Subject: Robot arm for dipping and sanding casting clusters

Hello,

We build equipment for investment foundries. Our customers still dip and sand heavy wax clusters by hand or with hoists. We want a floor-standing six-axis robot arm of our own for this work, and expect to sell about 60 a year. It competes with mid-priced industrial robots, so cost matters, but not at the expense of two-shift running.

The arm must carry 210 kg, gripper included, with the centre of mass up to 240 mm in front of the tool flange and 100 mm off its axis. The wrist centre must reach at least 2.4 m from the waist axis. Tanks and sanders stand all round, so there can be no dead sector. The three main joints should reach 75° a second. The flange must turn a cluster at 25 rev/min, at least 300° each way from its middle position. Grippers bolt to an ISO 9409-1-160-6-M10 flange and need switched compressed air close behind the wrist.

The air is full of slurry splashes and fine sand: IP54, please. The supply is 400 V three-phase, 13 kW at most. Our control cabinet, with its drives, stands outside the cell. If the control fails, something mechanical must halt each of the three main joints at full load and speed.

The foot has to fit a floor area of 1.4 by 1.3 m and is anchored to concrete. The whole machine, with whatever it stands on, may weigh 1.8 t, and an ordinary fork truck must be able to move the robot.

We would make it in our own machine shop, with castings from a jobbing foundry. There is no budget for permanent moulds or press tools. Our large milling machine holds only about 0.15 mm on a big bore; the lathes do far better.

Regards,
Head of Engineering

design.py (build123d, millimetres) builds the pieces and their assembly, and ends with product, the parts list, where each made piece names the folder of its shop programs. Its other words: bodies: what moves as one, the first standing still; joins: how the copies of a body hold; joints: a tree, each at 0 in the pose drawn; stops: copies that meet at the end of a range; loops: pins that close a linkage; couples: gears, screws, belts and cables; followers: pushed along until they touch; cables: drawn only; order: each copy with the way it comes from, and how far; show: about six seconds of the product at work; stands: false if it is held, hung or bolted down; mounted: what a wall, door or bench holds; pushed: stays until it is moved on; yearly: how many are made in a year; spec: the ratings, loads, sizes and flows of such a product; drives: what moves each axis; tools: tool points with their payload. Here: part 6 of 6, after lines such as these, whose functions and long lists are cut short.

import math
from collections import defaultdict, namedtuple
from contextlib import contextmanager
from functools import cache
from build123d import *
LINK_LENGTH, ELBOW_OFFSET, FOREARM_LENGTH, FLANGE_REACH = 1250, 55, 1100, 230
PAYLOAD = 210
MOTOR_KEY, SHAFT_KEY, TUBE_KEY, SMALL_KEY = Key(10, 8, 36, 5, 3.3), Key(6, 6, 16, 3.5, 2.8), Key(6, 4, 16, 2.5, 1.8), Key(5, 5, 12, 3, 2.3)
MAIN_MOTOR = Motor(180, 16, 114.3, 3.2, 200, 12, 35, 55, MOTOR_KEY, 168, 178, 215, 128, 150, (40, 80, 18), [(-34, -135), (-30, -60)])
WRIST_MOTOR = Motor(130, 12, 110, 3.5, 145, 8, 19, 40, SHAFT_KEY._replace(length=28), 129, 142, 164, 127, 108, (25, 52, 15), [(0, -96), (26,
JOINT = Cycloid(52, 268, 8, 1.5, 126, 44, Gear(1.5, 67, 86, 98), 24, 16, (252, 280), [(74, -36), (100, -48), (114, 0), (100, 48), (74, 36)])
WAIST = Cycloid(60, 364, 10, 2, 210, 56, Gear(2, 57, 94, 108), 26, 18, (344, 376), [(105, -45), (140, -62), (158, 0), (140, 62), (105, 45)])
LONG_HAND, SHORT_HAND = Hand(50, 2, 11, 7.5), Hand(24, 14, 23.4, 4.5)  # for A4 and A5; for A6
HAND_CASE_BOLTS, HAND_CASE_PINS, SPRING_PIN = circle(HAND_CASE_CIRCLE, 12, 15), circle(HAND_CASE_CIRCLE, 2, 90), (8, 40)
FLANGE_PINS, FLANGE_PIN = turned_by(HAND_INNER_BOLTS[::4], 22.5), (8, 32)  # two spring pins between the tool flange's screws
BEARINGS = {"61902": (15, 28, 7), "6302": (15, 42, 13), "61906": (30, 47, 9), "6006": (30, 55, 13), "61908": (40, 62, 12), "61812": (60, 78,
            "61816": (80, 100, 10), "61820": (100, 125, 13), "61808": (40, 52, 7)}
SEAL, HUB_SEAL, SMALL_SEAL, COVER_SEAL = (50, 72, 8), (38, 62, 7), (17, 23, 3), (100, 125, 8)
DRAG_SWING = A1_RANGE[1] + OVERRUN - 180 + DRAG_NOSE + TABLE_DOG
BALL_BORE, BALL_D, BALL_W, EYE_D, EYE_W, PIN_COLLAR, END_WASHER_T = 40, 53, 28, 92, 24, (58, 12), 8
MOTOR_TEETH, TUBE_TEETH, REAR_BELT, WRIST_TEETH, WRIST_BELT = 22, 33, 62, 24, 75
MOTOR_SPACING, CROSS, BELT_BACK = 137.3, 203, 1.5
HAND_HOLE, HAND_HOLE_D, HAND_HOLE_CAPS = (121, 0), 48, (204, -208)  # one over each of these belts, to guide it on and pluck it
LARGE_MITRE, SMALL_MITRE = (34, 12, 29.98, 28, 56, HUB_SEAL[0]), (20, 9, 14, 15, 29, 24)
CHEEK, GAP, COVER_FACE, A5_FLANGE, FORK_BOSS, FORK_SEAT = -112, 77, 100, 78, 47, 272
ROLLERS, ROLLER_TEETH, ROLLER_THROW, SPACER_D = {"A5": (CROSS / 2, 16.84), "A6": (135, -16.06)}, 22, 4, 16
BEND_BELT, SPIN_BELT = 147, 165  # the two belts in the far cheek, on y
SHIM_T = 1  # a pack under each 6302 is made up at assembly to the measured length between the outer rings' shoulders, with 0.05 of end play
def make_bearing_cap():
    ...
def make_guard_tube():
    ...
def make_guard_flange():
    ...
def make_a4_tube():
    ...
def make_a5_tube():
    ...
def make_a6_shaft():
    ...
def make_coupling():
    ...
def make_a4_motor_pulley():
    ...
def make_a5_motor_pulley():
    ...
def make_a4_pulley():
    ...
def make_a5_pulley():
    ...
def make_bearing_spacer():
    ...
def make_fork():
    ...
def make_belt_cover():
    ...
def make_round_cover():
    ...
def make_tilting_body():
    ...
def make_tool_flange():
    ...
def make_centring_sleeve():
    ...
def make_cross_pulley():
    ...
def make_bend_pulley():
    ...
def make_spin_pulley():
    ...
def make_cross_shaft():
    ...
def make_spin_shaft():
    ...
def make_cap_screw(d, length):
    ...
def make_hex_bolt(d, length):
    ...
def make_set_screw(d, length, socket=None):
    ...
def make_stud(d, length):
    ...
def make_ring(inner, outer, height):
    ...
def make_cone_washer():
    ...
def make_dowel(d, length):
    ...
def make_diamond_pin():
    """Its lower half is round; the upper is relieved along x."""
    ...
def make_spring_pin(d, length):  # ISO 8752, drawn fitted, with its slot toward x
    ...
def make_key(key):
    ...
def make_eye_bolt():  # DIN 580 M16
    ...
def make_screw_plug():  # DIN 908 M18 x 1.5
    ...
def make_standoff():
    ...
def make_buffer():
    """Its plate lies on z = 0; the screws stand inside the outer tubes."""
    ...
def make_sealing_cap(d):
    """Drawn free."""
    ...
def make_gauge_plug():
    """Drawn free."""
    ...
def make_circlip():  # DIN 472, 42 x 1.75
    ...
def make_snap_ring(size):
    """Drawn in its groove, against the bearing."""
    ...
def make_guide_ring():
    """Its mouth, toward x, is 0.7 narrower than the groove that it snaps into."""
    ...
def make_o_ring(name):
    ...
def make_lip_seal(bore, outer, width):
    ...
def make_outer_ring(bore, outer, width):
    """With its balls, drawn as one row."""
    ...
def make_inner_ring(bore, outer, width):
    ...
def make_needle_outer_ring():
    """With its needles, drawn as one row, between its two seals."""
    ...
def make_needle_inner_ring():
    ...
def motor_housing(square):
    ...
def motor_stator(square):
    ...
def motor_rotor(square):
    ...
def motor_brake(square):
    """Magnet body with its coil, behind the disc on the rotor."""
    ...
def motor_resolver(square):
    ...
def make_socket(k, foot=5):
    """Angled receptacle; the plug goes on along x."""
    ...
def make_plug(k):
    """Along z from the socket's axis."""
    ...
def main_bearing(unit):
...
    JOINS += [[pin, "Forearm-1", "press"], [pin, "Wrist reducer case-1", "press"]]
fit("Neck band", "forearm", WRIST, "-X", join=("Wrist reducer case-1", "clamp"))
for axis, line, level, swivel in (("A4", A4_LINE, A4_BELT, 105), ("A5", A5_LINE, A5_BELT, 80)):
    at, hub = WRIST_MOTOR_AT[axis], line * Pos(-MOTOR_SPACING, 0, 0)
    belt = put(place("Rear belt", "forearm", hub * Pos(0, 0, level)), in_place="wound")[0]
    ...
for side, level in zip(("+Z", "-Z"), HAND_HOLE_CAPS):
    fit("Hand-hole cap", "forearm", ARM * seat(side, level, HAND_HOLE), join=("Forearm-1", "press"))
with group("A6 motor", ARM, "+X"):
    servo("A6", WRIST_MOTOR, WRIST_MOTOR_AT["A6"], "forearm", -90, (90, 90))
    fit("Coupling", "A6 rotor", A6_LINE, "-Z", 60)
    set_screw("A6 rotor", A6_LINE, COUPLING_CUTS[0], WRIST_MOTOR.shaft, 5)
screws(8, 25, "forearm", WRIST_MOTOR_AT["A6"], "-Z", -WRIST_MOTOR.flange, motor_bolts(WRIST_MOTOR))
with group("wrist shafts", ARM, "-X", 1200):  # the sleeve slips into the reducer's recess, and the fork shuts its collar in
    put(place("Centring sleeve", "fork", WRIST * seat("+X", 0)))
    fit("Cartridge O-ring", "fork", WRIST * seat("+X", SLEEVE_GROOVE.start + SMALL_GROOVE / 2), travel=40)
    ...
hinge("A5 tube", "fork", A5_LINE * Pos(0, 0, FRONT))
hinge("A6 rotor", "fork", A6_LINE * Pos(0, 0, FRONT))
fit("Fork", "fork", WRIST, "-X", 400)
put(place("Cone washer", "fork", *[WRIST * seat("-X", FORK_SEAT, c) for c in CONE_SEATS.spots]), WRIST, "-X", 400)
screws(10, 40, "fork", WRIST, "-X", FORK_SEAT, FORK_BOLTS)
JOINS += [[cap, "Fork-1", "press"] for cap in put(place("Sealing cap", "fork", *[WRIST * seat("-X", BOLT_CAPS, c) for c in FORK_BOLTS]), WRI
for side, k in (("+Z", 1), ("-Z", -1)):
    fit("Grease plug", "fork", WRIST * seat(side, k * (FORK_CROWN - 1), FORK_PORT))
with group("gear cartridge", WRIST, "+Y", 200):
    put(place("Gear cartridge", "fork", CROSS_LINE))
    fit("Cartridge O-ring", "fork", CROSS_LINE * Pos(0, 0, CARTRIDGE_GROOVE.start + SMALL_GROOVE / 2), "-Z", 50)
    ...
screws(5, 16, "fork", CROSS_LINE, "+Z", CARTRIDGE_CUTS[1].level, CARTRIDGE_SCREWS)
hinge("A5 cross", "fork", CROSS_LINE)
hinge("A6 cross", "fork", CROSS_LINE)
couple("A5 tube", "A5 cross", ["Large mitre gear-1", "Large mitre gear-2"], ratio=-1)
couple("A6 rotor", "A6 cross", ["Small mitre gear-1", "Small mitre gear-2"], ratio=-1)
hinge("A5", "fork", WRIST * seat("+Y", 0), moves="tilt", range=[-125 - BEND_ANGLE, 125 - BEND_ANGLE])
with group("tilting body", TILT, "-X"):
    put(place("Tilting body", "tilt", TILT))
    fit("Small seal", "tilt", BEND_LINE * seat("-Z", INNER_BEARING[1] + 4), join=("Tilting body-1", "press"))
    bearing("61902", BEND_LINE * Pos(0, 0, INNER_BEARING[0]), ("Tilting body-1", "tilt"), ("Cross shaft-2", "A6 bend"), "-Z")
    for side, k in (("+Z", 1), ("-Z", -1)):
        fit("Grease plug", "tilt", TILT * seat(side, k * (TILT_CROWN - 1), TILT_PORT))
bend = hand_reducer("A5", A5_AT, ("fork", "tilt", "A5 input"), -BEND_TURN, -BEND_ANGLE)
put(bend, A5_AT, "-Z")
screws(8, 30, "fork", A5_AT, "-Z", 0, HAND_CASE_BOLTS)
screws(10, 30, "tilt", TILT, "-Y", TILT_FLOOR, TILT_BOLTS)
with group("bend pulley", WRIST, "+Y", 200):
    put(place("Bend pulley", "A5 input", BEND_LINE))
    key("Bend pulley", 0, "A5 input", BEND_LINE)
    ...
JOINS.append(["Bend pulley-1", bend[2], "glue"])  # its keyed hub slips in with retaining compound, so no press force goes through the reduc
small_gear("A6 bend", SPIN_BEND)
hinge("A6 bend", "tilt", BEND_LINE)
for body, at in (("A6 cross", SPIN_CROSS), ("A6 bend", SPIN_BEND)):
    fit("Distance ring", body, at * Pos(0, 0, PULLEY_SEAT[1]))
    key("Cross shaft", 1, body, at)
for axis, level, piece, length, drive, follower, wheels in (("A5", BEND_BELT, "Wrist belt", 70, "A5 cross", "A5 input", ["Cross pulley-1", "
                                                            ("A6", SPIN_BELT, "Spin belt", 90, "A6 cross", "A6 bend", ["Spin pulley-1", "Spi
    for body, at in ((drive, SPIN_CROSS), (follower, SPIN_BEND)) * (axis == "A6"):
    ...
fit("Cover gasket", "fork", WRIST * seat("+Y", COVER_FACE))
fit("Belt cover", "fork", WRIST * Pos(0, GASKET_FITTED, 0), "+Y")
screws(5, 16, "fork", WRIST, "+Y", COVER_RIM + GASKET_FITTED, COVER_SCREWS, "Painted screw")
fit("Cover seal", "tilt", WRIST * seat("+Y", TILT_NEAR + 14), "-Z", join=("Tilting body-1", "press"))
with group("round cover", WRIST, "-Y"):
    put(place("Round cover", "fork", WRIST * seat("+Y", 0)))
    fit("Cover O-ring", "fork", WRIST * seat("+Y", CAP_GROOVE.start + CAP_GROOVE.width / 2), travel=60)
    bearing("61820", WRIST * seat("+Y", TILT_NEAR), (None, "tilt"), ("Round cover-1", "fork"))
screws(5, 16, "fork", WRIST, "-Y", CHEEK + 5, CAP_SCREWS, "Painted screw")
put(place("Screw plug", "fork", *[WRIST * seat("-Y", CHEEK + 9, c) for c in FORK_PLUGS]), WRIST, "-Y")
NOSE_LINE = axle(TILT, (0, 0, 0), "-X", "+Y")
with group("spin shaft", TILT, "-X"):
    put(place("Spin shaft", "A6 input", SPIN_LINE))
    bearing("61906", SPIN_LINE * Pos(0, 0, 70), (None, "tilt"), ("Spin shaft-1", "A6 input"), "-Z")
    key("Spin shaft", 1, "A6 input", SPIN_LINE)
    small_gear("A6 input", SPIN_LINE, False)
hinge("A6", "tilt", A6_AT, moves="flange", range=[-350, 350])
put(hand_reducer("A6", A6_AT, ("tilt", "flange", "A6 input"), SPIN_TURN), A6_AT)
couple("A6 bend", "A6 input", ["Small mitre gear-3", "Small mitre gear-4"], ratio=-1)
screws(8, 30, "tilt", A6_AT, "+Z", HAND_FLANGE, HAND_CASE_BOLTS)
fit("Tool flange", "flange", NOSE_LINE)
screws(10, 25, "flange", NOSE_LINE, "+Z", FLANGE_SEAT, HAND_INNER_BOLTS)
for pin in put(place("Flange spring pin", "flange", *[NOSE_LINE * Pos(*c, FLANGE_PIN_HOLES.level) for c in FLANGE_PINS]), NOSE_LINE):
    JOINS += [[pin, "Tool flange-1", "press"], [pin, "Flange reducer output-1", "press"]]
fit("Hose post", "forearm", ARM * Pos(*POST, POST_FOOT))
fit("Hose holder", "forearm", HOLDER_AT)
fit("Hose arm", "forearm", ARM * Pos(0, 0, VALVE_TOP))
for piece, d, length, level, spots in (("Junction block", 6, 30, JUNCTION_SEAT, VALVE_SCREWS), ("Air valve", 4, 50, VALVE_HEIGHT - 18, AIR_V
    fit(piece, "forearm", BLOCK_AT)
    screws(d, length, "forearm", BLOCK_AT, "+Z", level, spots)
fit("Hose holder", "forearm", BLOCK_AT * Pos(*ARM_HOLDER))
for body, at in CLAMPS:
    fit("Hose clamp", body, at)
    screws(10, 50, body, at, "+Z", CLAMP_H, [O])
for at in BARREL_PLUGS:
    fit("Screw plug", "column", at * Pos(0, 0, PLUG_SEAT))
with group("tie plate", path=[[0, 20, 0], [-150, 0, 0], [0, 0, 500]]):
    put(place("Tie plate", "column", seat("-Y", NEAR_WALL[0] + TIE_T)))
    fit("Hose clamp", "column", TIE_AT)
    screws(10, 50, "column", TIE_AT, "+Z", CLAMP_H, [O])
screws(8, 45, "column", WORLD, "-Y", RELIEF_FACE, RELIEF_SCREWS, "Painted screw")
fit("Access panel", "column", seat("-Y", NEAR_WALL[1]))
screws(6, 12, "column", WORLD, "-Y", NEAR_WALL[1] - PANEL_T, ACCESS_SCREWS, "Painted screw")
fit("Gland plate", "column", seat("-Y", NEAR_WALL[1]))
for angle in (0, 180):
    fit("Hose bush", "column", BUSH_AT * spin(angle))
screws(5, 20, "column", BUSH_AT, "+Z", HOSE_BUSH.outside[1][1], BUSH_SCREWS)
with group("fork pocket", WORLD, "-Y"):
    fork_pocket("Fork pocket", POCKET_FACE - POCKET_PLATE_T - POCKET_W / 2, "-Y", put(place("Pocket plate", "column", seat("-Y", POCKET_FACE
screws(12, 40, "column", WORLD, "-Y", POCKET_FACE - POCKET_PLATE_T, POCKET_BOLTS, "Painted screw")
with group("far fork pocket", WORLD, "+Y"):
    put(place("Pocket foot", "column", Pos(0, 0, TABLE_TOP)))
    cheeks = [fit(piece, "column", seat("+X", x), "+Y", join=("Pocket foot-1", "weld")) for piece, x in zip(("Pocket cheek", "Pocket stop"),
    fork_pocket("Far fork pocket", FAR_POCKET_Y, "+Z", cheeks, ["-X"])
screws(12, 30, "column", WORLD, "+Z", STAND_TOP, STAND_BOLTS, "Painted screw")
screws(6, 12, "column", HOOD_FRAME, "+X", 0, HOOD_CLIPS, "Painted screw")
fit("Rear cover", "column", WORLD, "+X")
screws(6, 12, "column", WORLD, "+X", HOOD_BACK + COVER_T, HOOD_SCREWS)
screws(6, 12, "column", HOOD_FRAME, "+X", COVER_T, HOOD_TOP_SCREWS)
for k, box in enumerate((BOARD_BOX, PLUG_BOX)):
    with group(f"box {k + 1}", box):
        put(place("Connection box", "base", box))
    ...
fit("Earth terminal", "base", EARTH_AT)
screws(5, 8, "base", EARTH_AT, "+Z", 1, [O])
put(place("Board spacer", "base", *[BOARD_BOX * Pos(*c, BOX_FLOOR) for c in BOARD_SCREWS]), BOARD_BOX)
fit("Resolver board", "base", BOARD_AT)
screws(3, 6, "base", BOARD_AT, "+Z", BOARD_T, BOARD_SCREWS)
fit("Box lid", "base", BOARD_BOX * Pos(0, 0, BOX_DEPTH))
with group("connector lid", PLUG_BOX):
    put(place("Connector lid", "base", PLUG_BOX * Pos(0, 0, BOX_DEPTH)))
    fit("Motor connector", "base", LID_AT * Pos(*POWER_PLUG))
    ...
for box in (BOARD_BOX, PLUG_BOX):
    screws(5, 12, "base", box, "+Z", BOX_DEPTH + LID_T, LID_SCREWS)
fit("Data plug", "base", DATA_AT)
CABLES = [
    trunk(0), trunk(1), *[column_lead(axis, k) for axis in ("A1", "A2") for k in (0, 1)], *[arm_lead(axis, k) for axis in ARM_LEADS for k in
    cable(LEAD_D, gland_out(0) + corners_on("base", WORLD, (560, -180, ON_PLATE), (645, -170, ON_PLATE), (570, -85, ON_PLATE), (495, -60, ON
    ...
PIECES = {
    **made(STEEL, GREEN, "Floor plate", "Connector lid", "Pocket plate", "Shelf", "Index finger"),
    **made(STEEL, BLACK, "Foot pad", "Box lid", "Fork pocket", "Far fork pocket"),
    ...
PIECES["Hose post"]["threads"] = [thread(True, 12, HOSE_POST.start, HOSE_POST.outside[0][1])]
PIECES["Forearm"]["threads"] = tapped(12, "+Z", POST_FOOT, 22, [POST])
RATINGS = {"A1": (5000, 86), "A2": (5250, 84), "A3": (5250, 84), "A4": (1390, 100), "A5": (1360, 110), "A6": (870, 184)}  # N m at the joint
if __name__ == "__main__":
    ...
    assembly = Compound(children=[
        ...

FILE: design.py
        AT["Bearing cap"][0] * make_bearing_cap(),  # Bearing cap-1
        AT["Guard tube"][0] * make_guard_tube(),  # Guard tube-1
        AT["Guard flange"][0] * make_guard_flange(),  # Guard flange-1
        AT["A4 tube"][0] * make_a4_tube(),  # A4 tube-1
        AT["A5 tube"][0] * make_a5_tube(),  # A5 tube-1
        AT["A6 shaft"][0] * make_a6_shaft(),  # A6 shaft-1
        AT["Coupling"][0] * make_coupling(),  # Coupling-1
        AT["A4 motor pulley"][0] * make_a4_motor_pulley(),  # A4 motor pulley-1
        AT["A5 motor pulley"][0] * make_a5_motor_pulley(),  # A5 motor pulley-1
        AT["A4 pulley"][0] * make_a4_pulley(),  # A4 pulley-1
        AT["A5 pulley"][0] * make_a5_pulley(),  # A5 pulley-1
        AT["Bearing spacer"][0] * make_bearing_spacer(),  # Bearing spacer-1
        AT["Centring sleeve"][0] * make_centring_sleeve(),  # Centring sleeve-1
        AT["Fork"][0] * make_fork(),  # Fork-1
        AT["Belt cover"][0] * make_belt_cover(),  # Belt cover-1
        AT["Round cover"][0] * make_round_cover(),  # Round cover-1
        AT["Tilting body"][0] * make_tilting_body(),  # Tilting body-1
        AT["Tool flange"][0] * make_tool_flange(),  # Tool flange-1
        AT["Cross pulley"][0] * make_cross_pulley(),  # Cross pulley-1
        AT["Bend pulley"][0] * make_bend_pulley(),  # Bend pulley-1
        *[at * make_spin_pulley() for at in AT["Spin pulley"]],  # Spin pulley
        *[at * make_cross_shaft() for at in AT["Cross shaft"]],  # Cross shaft
        AT["Spin shaft"][0] * make_spin_shaft(),  # Spin shaft-1
        *[at * motor_housing(MAIN_MOTOR.square) for at in AT["Main motor housing"]],  # Main motor housing
        *[at * motor_stator(MAIN_MOTOR.square) for at in AT["Main motor stator"]],  # Main motor stator
        *[at * motor_rotor(MAIN_MOTOR.square) for at in AT["Main motor rotor"]],  # Main motor rotor
        *[at * motor_brake(MAIN_MOTOR.square) for at in AT["Main motor brake"]],  # Main motor brake
        *[at * motor_resolver(MAIN_MOTOR.square) for at in AT["Main motor resolver"]],  # Main motor resolver
        *[at * make_outer_ring(*MAIN_MOTOR.bearing) for at in AT["Main motor bearing outer ring"]],  # Main motor bearing outer ring
        *[at * make_inner_ring(*MAIN_MOTOR.bearing) for at in AT["Main motor bearing inner ring"]],  # Main motor bearing inner ring
        *[at * motor_housing(WRIST_MOTOR.square) for at in AT["Wrist motor housing"]],  # Wrist motor housing
        *[at * motor_stator(WRIST_MOTOR.square) for at in AT["Wrist motor stator"]],  # Wrist motor stator
        *[at * motor_rotor(WRIST_MOTOR.square) for at in AT["Wrist motor rotor"]],  # Wrist motor rotor
        *[at * motor_brake(WRIST_MOTOR.square) for at in AT["Wrist motor brake"]],  # Wrist motor brake
        *[at * motor_resolver(WRIST_MOTOR.square) for at in AT["Wrist motor resolver"]],  # Wrist motor resolver
        *[at * make_outer_ring(*WRIST_MOTOR.bearing) for at in AT["Wrist motor bearing outer ring"]],  # Wrist motor bearing outer ring
        *[at * make_inner_ring(*WRIST_MOTOR.bearing) for at in AT["Wrist motor bearing inner ring"]],  # Wrist motor bearing inner ring
        *[at * make_socket(0) for at in AT["Power socket"]],  # Power socket
        *[at * make_plug(0) for at in AT["Power plug"]],  # Power plug
        *[at * make_socket(1) for at in AT["Signal socket"]],  # Signal socket
        *[at * make_plug(1) for at in AT["Signal plug"]],  # Signal plug
        AT["Waist reducer carrier"][0] * make_waist_carrier(),  # Waist reducer carrier-1
        AT["Waist reducer case"][0] * make_waist_case(),  # Waist reducer case-1
        *[at * make_outer_ring(*main_bearing(WAIST)) for at in AT["Waist reducer main bearing"]],  # Waist reducer main bearing
        *[at * make_reducer_seal(WAIST) for at in AT["Waist reducer seal"]],  # Waist reducer seal
        *[at * cycloid_crank(WAIST.pins) for at in AT["Waist reducer crank"]],  # Waist reducer crank
        AT["Waist reducer first disc"][0] * cycloid_disc(WAIST.pins, 0),  # Waist reducer first disc-1
        AT["Waist reducer second disc"][0] * cycloid_disc(WAIST.pins, 1),  # Waist reducer second disc-1
        AT["Waist reducer centre bearing outer ring"][0] * make_outer_ring(*BEARINGS["61816"]),  # Waist reducer centre bearing outer ring-1
        AT["Waist reducer centre bearing inner ring"][0] * make_inner_ring(*BEARINGS["61816"]),  # Waist reducer centre bearing inner ring-1
        *[at * make_joint_carrier() for at in AT["Arm reducer carrier"]],  # Arm reducer carrier
        *[at * make_joint_case() for at in AT["Arm reducer case"]],  # Arm reducer case
        *[at * make_outer_ring(*main_bearing(JOINT)) for at in AT["Arm reducer main bearing"]],  # Arm reducer main bearing
        *[at * make_reducer_seal(JOINT) for at in AT["Arm reducer seal"]],  # Arm reducer seal
        *[at * cycloid_crank(JOINT.pins) for at in AT["Arm reducer crank"]],  # Arm reducer crank
        *[at * cycloid_disc(JOINT.pins, 0) for at in AT["Arm reducer first disc"]],  # Arm reducer first disc
        *[at * cycloid_disc(JOINT.pins, 1) for at in AT["Arm reducer second disc"]],  # Arm reducer second disc
        *[at * make_hand_case(LONG_HAND) for at in AT["Wrist reducer case"]],  # Wrist reducer case
        *[at * make_hand_output(LONG_HAND) for at in AT["Wrist reducer output"]],  # Wrist reducer output
        *[at * make_hand_input(LONG_HAND) for at in AT["Wrist reducer input"]],  # Wrist reducer input
        AT["Flange reducer case"][0] * make_hand_case(SHORT_HAND),  # Flange reducer case-1
        AT["Flange reducer output"][0] * make_hand_output(SHORT_HAND),  # Flange reducer output-1
        AT["Flange reducer input"][0] * make_hand_input(SHORT_HAND),  # Flange reducer input-1
        *[at * make_outer_ring(*BEARINGS["61902"]) for at in AT["Bearing 61902 outer ring"]],  # Bearing 61902 outer ring
        *[at * make_inner_ring(*BEARINGS["61902"]) for at in AT["Bearing 61902 inner ring"]],  # Bearing 61902 inner ring
        *[at * make_outer_ring(*BEARINGS["6302"]) for at in AT["Bearing 6302 outer ring"]],  # Bearing 6302 outer ring
        *[at * make_inner_ring(*BEARINGS["6302"]) for at in AT["Bearing 6302 inner ring"]],  # Bearing 6302 inner ring
        *[at * make_outer_ring(*BEARINGS["6006"]) for at in AT["Bearing 6006 outer ring"]],  # Bearing 6006 outer ring
        *[at * make_inner_ring(*BEARINGS["6006"]) for at in AT["Bearing 6006 inner ring"]],  # Bearing 6006 inner ring
        AT["Bearing 61906 outer ring"][0] * make_outer_ring(*BEARINGS["61906"]),  # Bearing 61906 outer ring-1
        AT["Bearing 61906 inner ring"][0] * make_inner_ring(*BEARINGS["61906"]),  # Bearing 61906 inner ring-1
        AT["Bearing NA4907 outer ring"][0] * make_needle_outer_ring(),  # Bearing NA4907 outer ring-1
        AT["Bearing NA4907 inner ring"][0] * make_needle_inner_ring(),  # Bearing NA4907 inner ring-1

        AT["Bearing 61908 outer ring"][0] * make_outer_ring(*BEARINGS["61908"]),  # Bearing 61908 outer ring-1
        AT["Bearing 61908 inner ring"][0] * make_inner_ring(*BEARINGS["61908"]),  # Bearing 61908 inner ring-1
        AT["Bearing 61808 outer ring"][0] * make_outer_ring(*BEARINGS["61808"]),  # Bearing 61808 outer ring-1
        AT["Bearing 61808 inner ring"][0] * make_inner_ring(*BEARINGS["61808"]),  # Bearing 61808 inner ring-1
        AT["Bearing 61812 outer ring"][0] * make_outer_ring(*BEARINGS["61812"]),  # Bearing 61812 outer ring-1
        AT["Bearing 61812 inner ring"][0] * make_inner_ring(*BEARINGS["61812"]),  # Bearing 61812 inner ring-1
        AT["Bearing 61816 outer ring"][0] * make_outer_ring(*BEARINGS["61816"]),  # Bearing 61816 outer ring-1
        AT["Bearing 61816 inner ring"][0] * make_inner_ring(*BEARINGS["61816"]),  # Bearing 61816 inner ring-1
        AT["Bearing 61820 outer ring"][0] * make_outer_ring(*BEARINGS["61820"]),  # Bearing 61820 outer ring-1
        AT["Bearing 61820 inner ring"][0] * make_inner_ring(*BEARINGS["61820"]),  # Bearing 61820 inner ring-1
        AT["Waist O-ring"][0] * make_o_ring("waist"),  # Waist O-ring-1
        *[at * make_o_ring("case") for at in AT["Case O-ring"]],  # Case O-ring
        *[at * make_o_ring("carrier") for at in AT["Carrier O-ring"]],  # Carrier O-ring
        *[at * make_o_ring("motor") for at in AT["Motor O-ring"]],  # Motor O-ring
        AT["Cover O-ring"][0] * make_o_ring("cover"),  # Cover O-ring-1
        AT["Tube O-ring"][0] * make_o_ring("tube"),  # Tube O-ring-1
        *[at * make_o_ring("sleeve") for at in AT["Sleeve O-ring"]],  # Sleeve O-ring
        *[at * make_o_ring("cartridge") for at in AT["Cartridge O-ring"]],  # Cartridge O-ring
        *[at * make_lip_seal(*SEAL) for at in AT["Shaft seal"]],  # Shaft seal
        *[at * make_lip_seal(*HUB_SEAL) for at in AT["Hub seal"]],  # Hub seal
        *[at * make_lip_seal(*SMALL_SEAL) for at in AT["Small seal"]],  # Small seal
        AT["Cover seal"][0] * make_lip_seal(*COVER_SEAL),  # Cover seal-1
        *[at * mitre_gear(*LARGE_MITRE) for at in AT["Large mitre gear"]],  # Large mitre gear
        *[at * mitre_gear(*SMALL_MITRE) for at in AT["Small mitre gear"]],  # Small mitre gear
        *[at * toothed_belt(REAR_BELT, MOTOR_TEETH, TUBE_TEETH, MOTOR_SPACING) for at in AT["Rear belt"]],  # Rear belt
        AT["Wrist belt"][0] * toothed_belt(WRIST_BELT, WRIST_TEETH, WRIST_TEETH, CROSS, IDLERS["A5"]),  # Wrist belt-1
        AT["Spin belt"][0] * toothed_belt(WRIST_BELT, WRIST_TEETH, WRIST_TEETH, CROSS, IDLERS["A6"]),  # Spin belt-1
        AT["Balancer cylinder"][0] * make_balancer_cylinder(),  # Balancer cylinder-1
        AT["Balancer rod"][0] * make_balancer_rod(),  # Balancer rod-1
        *[at * make_eye_ball() for at in AT["Balancer eye ball"]],  # Balancer eye ball
        AT["Accumulator"][0] * make_accumulator(),  # Accumulator-1
        AT["Second accumulator"][0] * make_flask(),  # Second accumulator-1
        AT["Pressure gauge"][0] * make_pressure_gauge(),  # Pressure gauge-1
        AT["Filling coupling"][0] * make_filling_coupling(),  # Filling coupling-1
        AT["Let-down valve"][0] * make_let_down_valve(),  # Let-down valve-1
        AT["Drain pipe"][0] * make_drain_pipe(),  # Drain pipe-1
        *[at * make_buffer() for at in AT["Buffer"]],  # Buffer
        *[at * make_tensioner_hub() for at in AT["Tensioner hub"]],  # Tensioner hub
        *[at * make_tensioner_roller() for at in AT["Tensioner roller"]],  # Tensioner roller
        AT["Tensioner spacer"][0] * make_ring(8.4, SPACER_D, BEND_BELT - ROLLER_ROW[2] / 2 - COVER_FACE),  # Tensioner spacer-1
        AT["Long tensioner spacer"][0] * make_ring(8.4, SPACER_D, SPIN_BELT - ROLLER_ROW[2] / 2 - COVER_FACE),  # Long tensioner spacer-1
        AT["Guide ring"][0] * make_guide_ring(),  # Guide ring-1
        *[at * make_circlip() for at in AT["Circlip"]],  # Circlip
        AT["Snap ring SW60"][0] * make_snap_ring("SW60"),  # Snap ring SW60-1
        AT["Snap ring SB62"][0] * make_snap_ring("SB62"),  # Snap ring SB62-1
        AT["Snap ring SW40"][0] * make_snap_ring("SW40"),  # Snap ring SW40-1
        AT["Snap ring SB55"][0] * make_snap_ring("SB55"),  # Snap ring SB55-1
        AT["Snap ring SW35"][0] * make_snap_ring("SW35"),  # Snap ring SW35-1
        *[at * make_ring(15.05, 19, 4) for at in AT["Distance ring"]],  # Distance ring
        *[at * make_ring(15.05, 21, SHIM_T) for at in AT["Shim"]],  # Shim
        *[at * make_sealing_cap(18) for at in AT["Sealing cap"]],  # Sealing cap
        *[at * make_sealing_cap(HAND_HOLE_D) for at in AT["Hand-hole cap"]],  # Hand-hole cap
        AT["Gauge plug"][0] * make_gauge_plug(),  # Gauge plug-1
        AT["Power entry grommet"][0] * make_entry_grommet(0),  # Power entry grommet-1
        AT["Signal entry grommet"][0] * make_entry_grommet(1),  # Signal entry grommet-1
        AT["Air inlet"][0] * make_air_inlet(),  # Air inlet-1
        AT["Inlet nut"][0] * make_nut(14, 17),  # Inlet nut-1
        AT["Earth terminal"][0] * make_earth_terminal(),  # Earth terminal-1
        AT["Data plug"][0] * make_plug(0),  # Data plug-1
        *[at * make_hose_clamp() for at in AT["Hose clamp"]],  # Hose clamp
        *[at * make_hose_holder() for at in AT["Hose holder"]],  # Hose holder
        AT["Junction block"][0] * make_junction_block(),  # Junction block-1
        AT["Air valve"][0] * make_air_valve(),  # Air valve-1
        AT["Valve plug"][0] * make_valve_plug(),  # Valve plug-1
        AT["Grommet"][0] * make_grommet(),  # Grommet-1
        AT["Neck band"][0] * make_neck_band(),  # Neck band-1
        *[at * make_pocket_plug() for at in AT["Pocket plug"]],  # Pocket plug
        *[at * make_elbow_gland() for at in AT["Elbow gland"]],  # Elbow gland
        AT["Motor connector"][0] * make_motor_connector(),  # Motor connector-1
        AT["Data socket"][0] * make_socket(0, 10),  # Data socket-1
        AT["Locknut"][0] * make_nut(20, 24),  # Locknut-1
        *[at * make_standoff() for at in AT["Board spacer"]],  # Board spacer
        *[at * make_eye_bolt() for at in AT["Eye bolt"]],  # Eye bolt
        *[at * make_screw_plug() for at in AT["Screw plug"]],  # Screw plug
        *[at * make_set_screw(18, 10, 8) for at in AT["Grease plug"]],  # Grease plug
        *[at * make_dowel(16, 40) for at in AT["Dowel 16x40"]],  # Dowel 16x40
        *[at * make_diamond_pin() for at in AT["Diamond pin"]],  # Diamond pin
        *[at * make_spring_pin(*SPRING_PIN) for at in AT["Spring pin"]],  # Spring pin
        *[at * make_spring_pin(*FLANGE_PIN) for at in AT["Flange spring pin"]],  # Flange spring pin
        *[at * make_ring(21, 37, 3) for at in AT["Washer M20"]],  # Washer M20
        *[at * make_ring(17, 46, END_WASHER_T) for at in AT["End washer M16"]],  # End washer M16
        *[at * make_cone_washer() for at in AT["Cone washer"]],  # Cone washer
        *[at * make_ring(5.5, 18, 2) for at in AT["End washer M5"]],  # End washer M5
        *[at * make_key(TUBE_KEY) for at in AT["Key 6x4x16"]],  # Key 6x4x16
        *[at * make_key(SMALL_KEY) for at in AT["Key 5x5x12"]],  # Key 5x5x12
        *[at * make_set_screw(5, 5) for at in AT["Set screw M5x5"]],  # Set screw M5x5
        *[at * make_set_screw(5, 8) for at in AT["Set screw M5x8"]],  # Set screw M5x8
        *[at * make_stud(8, 45) for at in AT["Stud M8x45"]],  # Stud M8x45
        *[at * make_nut(8, 13, 6.8) for at in AT["Nut M8"]],  # Nut M8
        *[at * make_hex_bolt(16, 40) for at in AT["Painted bolt M16x40"]],  # Painted bolt M16x40
        *[at * make_hex_bolt(16, 50) for at in AT["Painted bolt M16x50"]],  # Painted bolt M16x50
        *[at * make_hex_bolt(20, 80) for at in AT["Painted bolt M20x80"]],  # Painted bolt M20x80
        *[at * make_cap_screw(3, 6) for at in AT["Screw M3x6"]],  # Screw M3x6
        AT["Screw M3x25"][0] * make_cap_screw(3, 25),  # Screw M3x25-1
        *[at * make_cap_screw(4, 8) for at in AT["Screw M4x8"]],  # Screw M4x8
        *[at * make_cap_screw(4, 50) for at in AT["Screw M4x50"]],  # Screw M4x50
        *[at * make_cap_screw(5, 8) for at in AT["Screw M5x8"]],  # Screw M5x8
        *[at * make_cap_screw(5, 12) for at in AT["Screw M5x12"]],  # Screw M5x12
        *[at * make_cap_screw(5, 16) for at in AT["Painted screw M5x16"]],  # Painted screw M5x16
        *[at * make_cap_screw(5, 16) for at in AT["Screw M5x16"]],  # Screw M5x16
        *[at * make_cap_screw(5, 20) for at in AT["Screw M5x20"]],  # Screw M5x20
        *[at * make_cap_screw(6, 12) for at in AT["Painted screw M6x12"]],  # Painted screw M6x12
        *[at * make_cap_screw(6, 12) for at in AT["Screw M6x12"]],  # Screw M6x12
        *[at * make_cap_screw(6, 16) for at in AT["Screw M6x16"]],  # Screw M6x16
        *[at * make_cap_screw(6, 30) for at in AT["Screw M6x30"]],  # Screw M6x30
        *[at * make_cap_screw(6, 20) for at in AT["Painted screw M6x20"]],  # Painted screw M6x20
        *[at * make_cap_screw(8, 20) for at in AT["Screw M8x20"]],  # Screw M8x20
        *[at * make_cap_screw(8, 25) for at in AT["Screw M8x25"]],  # Screw M8x25
        *[at * make_cap_screw(8, 30) for at in AT["Screw M8x30"]],  # Screw M8x30
        AT["Screw M8x40"][0] * make_cap_screw(8, 40),  # Screw M8x40-1
        *[at * make_cap_screw(8, 45) for at in AT["Painted screw M8x45"]],  # Painted screw M8x45
        AT["Screw M8x70"][0] * make_cap_screw(8, 70),  # Screw M8x70-1
        AT["Screw M8x90"][0] * make_cap_screw(8, 90),  # Screw M8x90-1
        AT["Screw M8x130"][0] * make_cap_screw(8, 130),  # Screw M8x130-1
        AT["Screw M8x190"][0] * make_cap_screw(8, 190),  # Screw M8x190-1
        *[at * make_cap_screw(10, 20) for at in AT["Screw M10x20"]],  # Screw M10x20
        *[at * make_cap_screw(10, 25) for at in AT["Screw M10x25"]],  # Screw M10x25
        *[at * make_cap_screw(10, 30) for at in AT["Screw M10x30"]],  # Screw M10x30
        *[at * make_cap_screw(10, 40) for at in AT["Screw M10x40"]],  # Screw M10x40
        *[at * make_cap_screw(10, 50) for at in AT["Screw M10x50"]],  # Screw M10x50
        *[at * make_cap_screw(12, 30) for at in AT["Screw M12x30"]],  # Screw M12x30
        *[at * make_cap_screw(12, 30) for at in AT["Painted screw M12x30"]],  # Painted screw M12x30
        *[at * make_cap_screw(12, 35) for at in AT["Screw M12x35"]],  # Screw M12x35
        *[at * make_cap_screw(12, 40) for at in AT["Painted screw M12x40"]],  # Painted screw M12x40
        *[at * make_cap_screw(12, 55) for at in AT["Screw M12x55"]],  # Screw M12x55
        *[at * make_cap_screw(12, 110) for at in AT["Screw M12x110"]],  # Screw M12x110
        *[at * make_cap_screw(16, 75) for at in AT["Screw M16x75"]],  # Screw M16x75
        *[at * make_cap_screw(16, 110) for at in AT["Screw M16x110"]],  # Screw M16x110
        *[at * make_cap_screw(16, 120) for at in AT["Screw M16x120"]],  # Screw M16x120
        *[at * make_cap_screw(16, 130) for at in AT["Screw M16x130"]],  # Screw M16x130
        *[at * make_cap_screw(20, 60) for at in AT["Screw M20x60"]],  # Screw M20x60
    ])

product = {
    "name": "Six-axis shell-making robot",
    "yearly": 60,
    "pieces": PIECES,
    "bodies": dict(BODIES),
    "joins": JOINS,
    "joints": JOINTS,
    "couples": COUPLES,
    "stops": [{"joint": "A1 stop", "at": side * DRAG_SWING, "between": [buffer, "Base-1"]} for side, buffer in zip((-1, 1), DRAG_STOPS)],
    "followers": [{"joint": "A1 stop", "between": ["Drag ring-1", "Turntable-1"], "pushed": True}],
    "loops": [{"between": ["balancer rod", "link"], "at": spot(LUG_AT, 0, 0, 0), "axis": [0, 1, 0]}],
    "drives": [{"joint": axis, "by": MOTOR_PARTS[axis], "rated": torque, "peak": 2.5 * torque, "speed": speed, "brake": True, **({"with": "A4"} if axis in ("A5", "A6") else {})}
               for axis, (torque, speed) in RATINGS.items()],
    "tools": [{"on": "Tool flange-1", "at": spot(NOSE_LINE, 0, 0, FLANGE_REACH), "payload_kg": PAYLOAD}],
    # Rails, all from the cabinet, whose two-channel stop circuit cuts the drives and drops the brakes:
    #   motor power, 400 V from six drives on a 560 V link; 16 A rated and 40 A peak for A1 to A3, 7 A and 18 A for A4 to A6; through the motor connector.
    #     At full speed (2870 rpm on A2, 3710 on A6) the windings give 325 V and 290 V of the 396 V that the link allows
    #   brakes, 24 V, 1.2 A each for A1 to A3 and 0.7 A for A4 to A6, from the safety board's brake outputs; two cores in each power lead
    #   logic, 24 V 0.5 A, through the data socket to the resolver board, which also switches the air valve (2 W). It comes from the cabinet's battery buffer
    #     (24 V 7 Ah), which keeps it up for a minute after the mains fail; the brakes stop every axis within 1.2 s. The board marks its turn counts void as an axis
    #     starts, and saves them as good only when all six stand: if the rail is lost in motion, the controller refuses to run until the robot is mastered again
    #   earth, 6 mm2, from the motor connector's frame to a screw of its own in its box; each motor is earthed through its lead, and earths its casting
    #   air, 6 bar, from the inlet on the connector lid, in the signal hose to the valve, and in two green lines to the neck, where a gripper's lines join
    # A1 and A2 have a power lead (4 x 2.5 + 2 x 1 mm2) and a signal lead each. The cores of A3 to A6 run in the power hose and the signal hose
    # to the junction block, and from there in leads of their own. Each signal lead carries a resolver and a winding thermistor to the board.
    # Both hoses are polyurethane robot hose with loose, torsion-stranded cores, rated for 180 degrees a metre each way and moving bends of R100.
    "cables": CABLES,
    "order": STEPS[0],
    "show": [{"move": {"A1": 40, "A2": 45, "A3": -60, "A5": -20}, "seconds": 1.2},
             {"move": {"A1": -45, "A2": 80, "A3": -57, "A5": -73}, "seconds": 1.5},
             {"move": {"A2": 96, "A3": -63, "A5": -63, "A6": 150}, "seconds": 1.2},
             {"move": {"A2": 60, "A3": -70, "A4": 80, "A5": 25, "A6": 0}, "seconds": 1.3},
             {"move": {"A1": 0, "A2": 0, "A3": 0, "A4": 0, "A5": 0}, "seconds": 1.3}],
    "stands": False,
    "mounted": ["Floor plate-1"],
    "spec": {"grams": 1550000,
             "volts": 400, "watts": 13000, "ip": 54, "mates": [["Tool flange-1", "PCD 160"]]}}
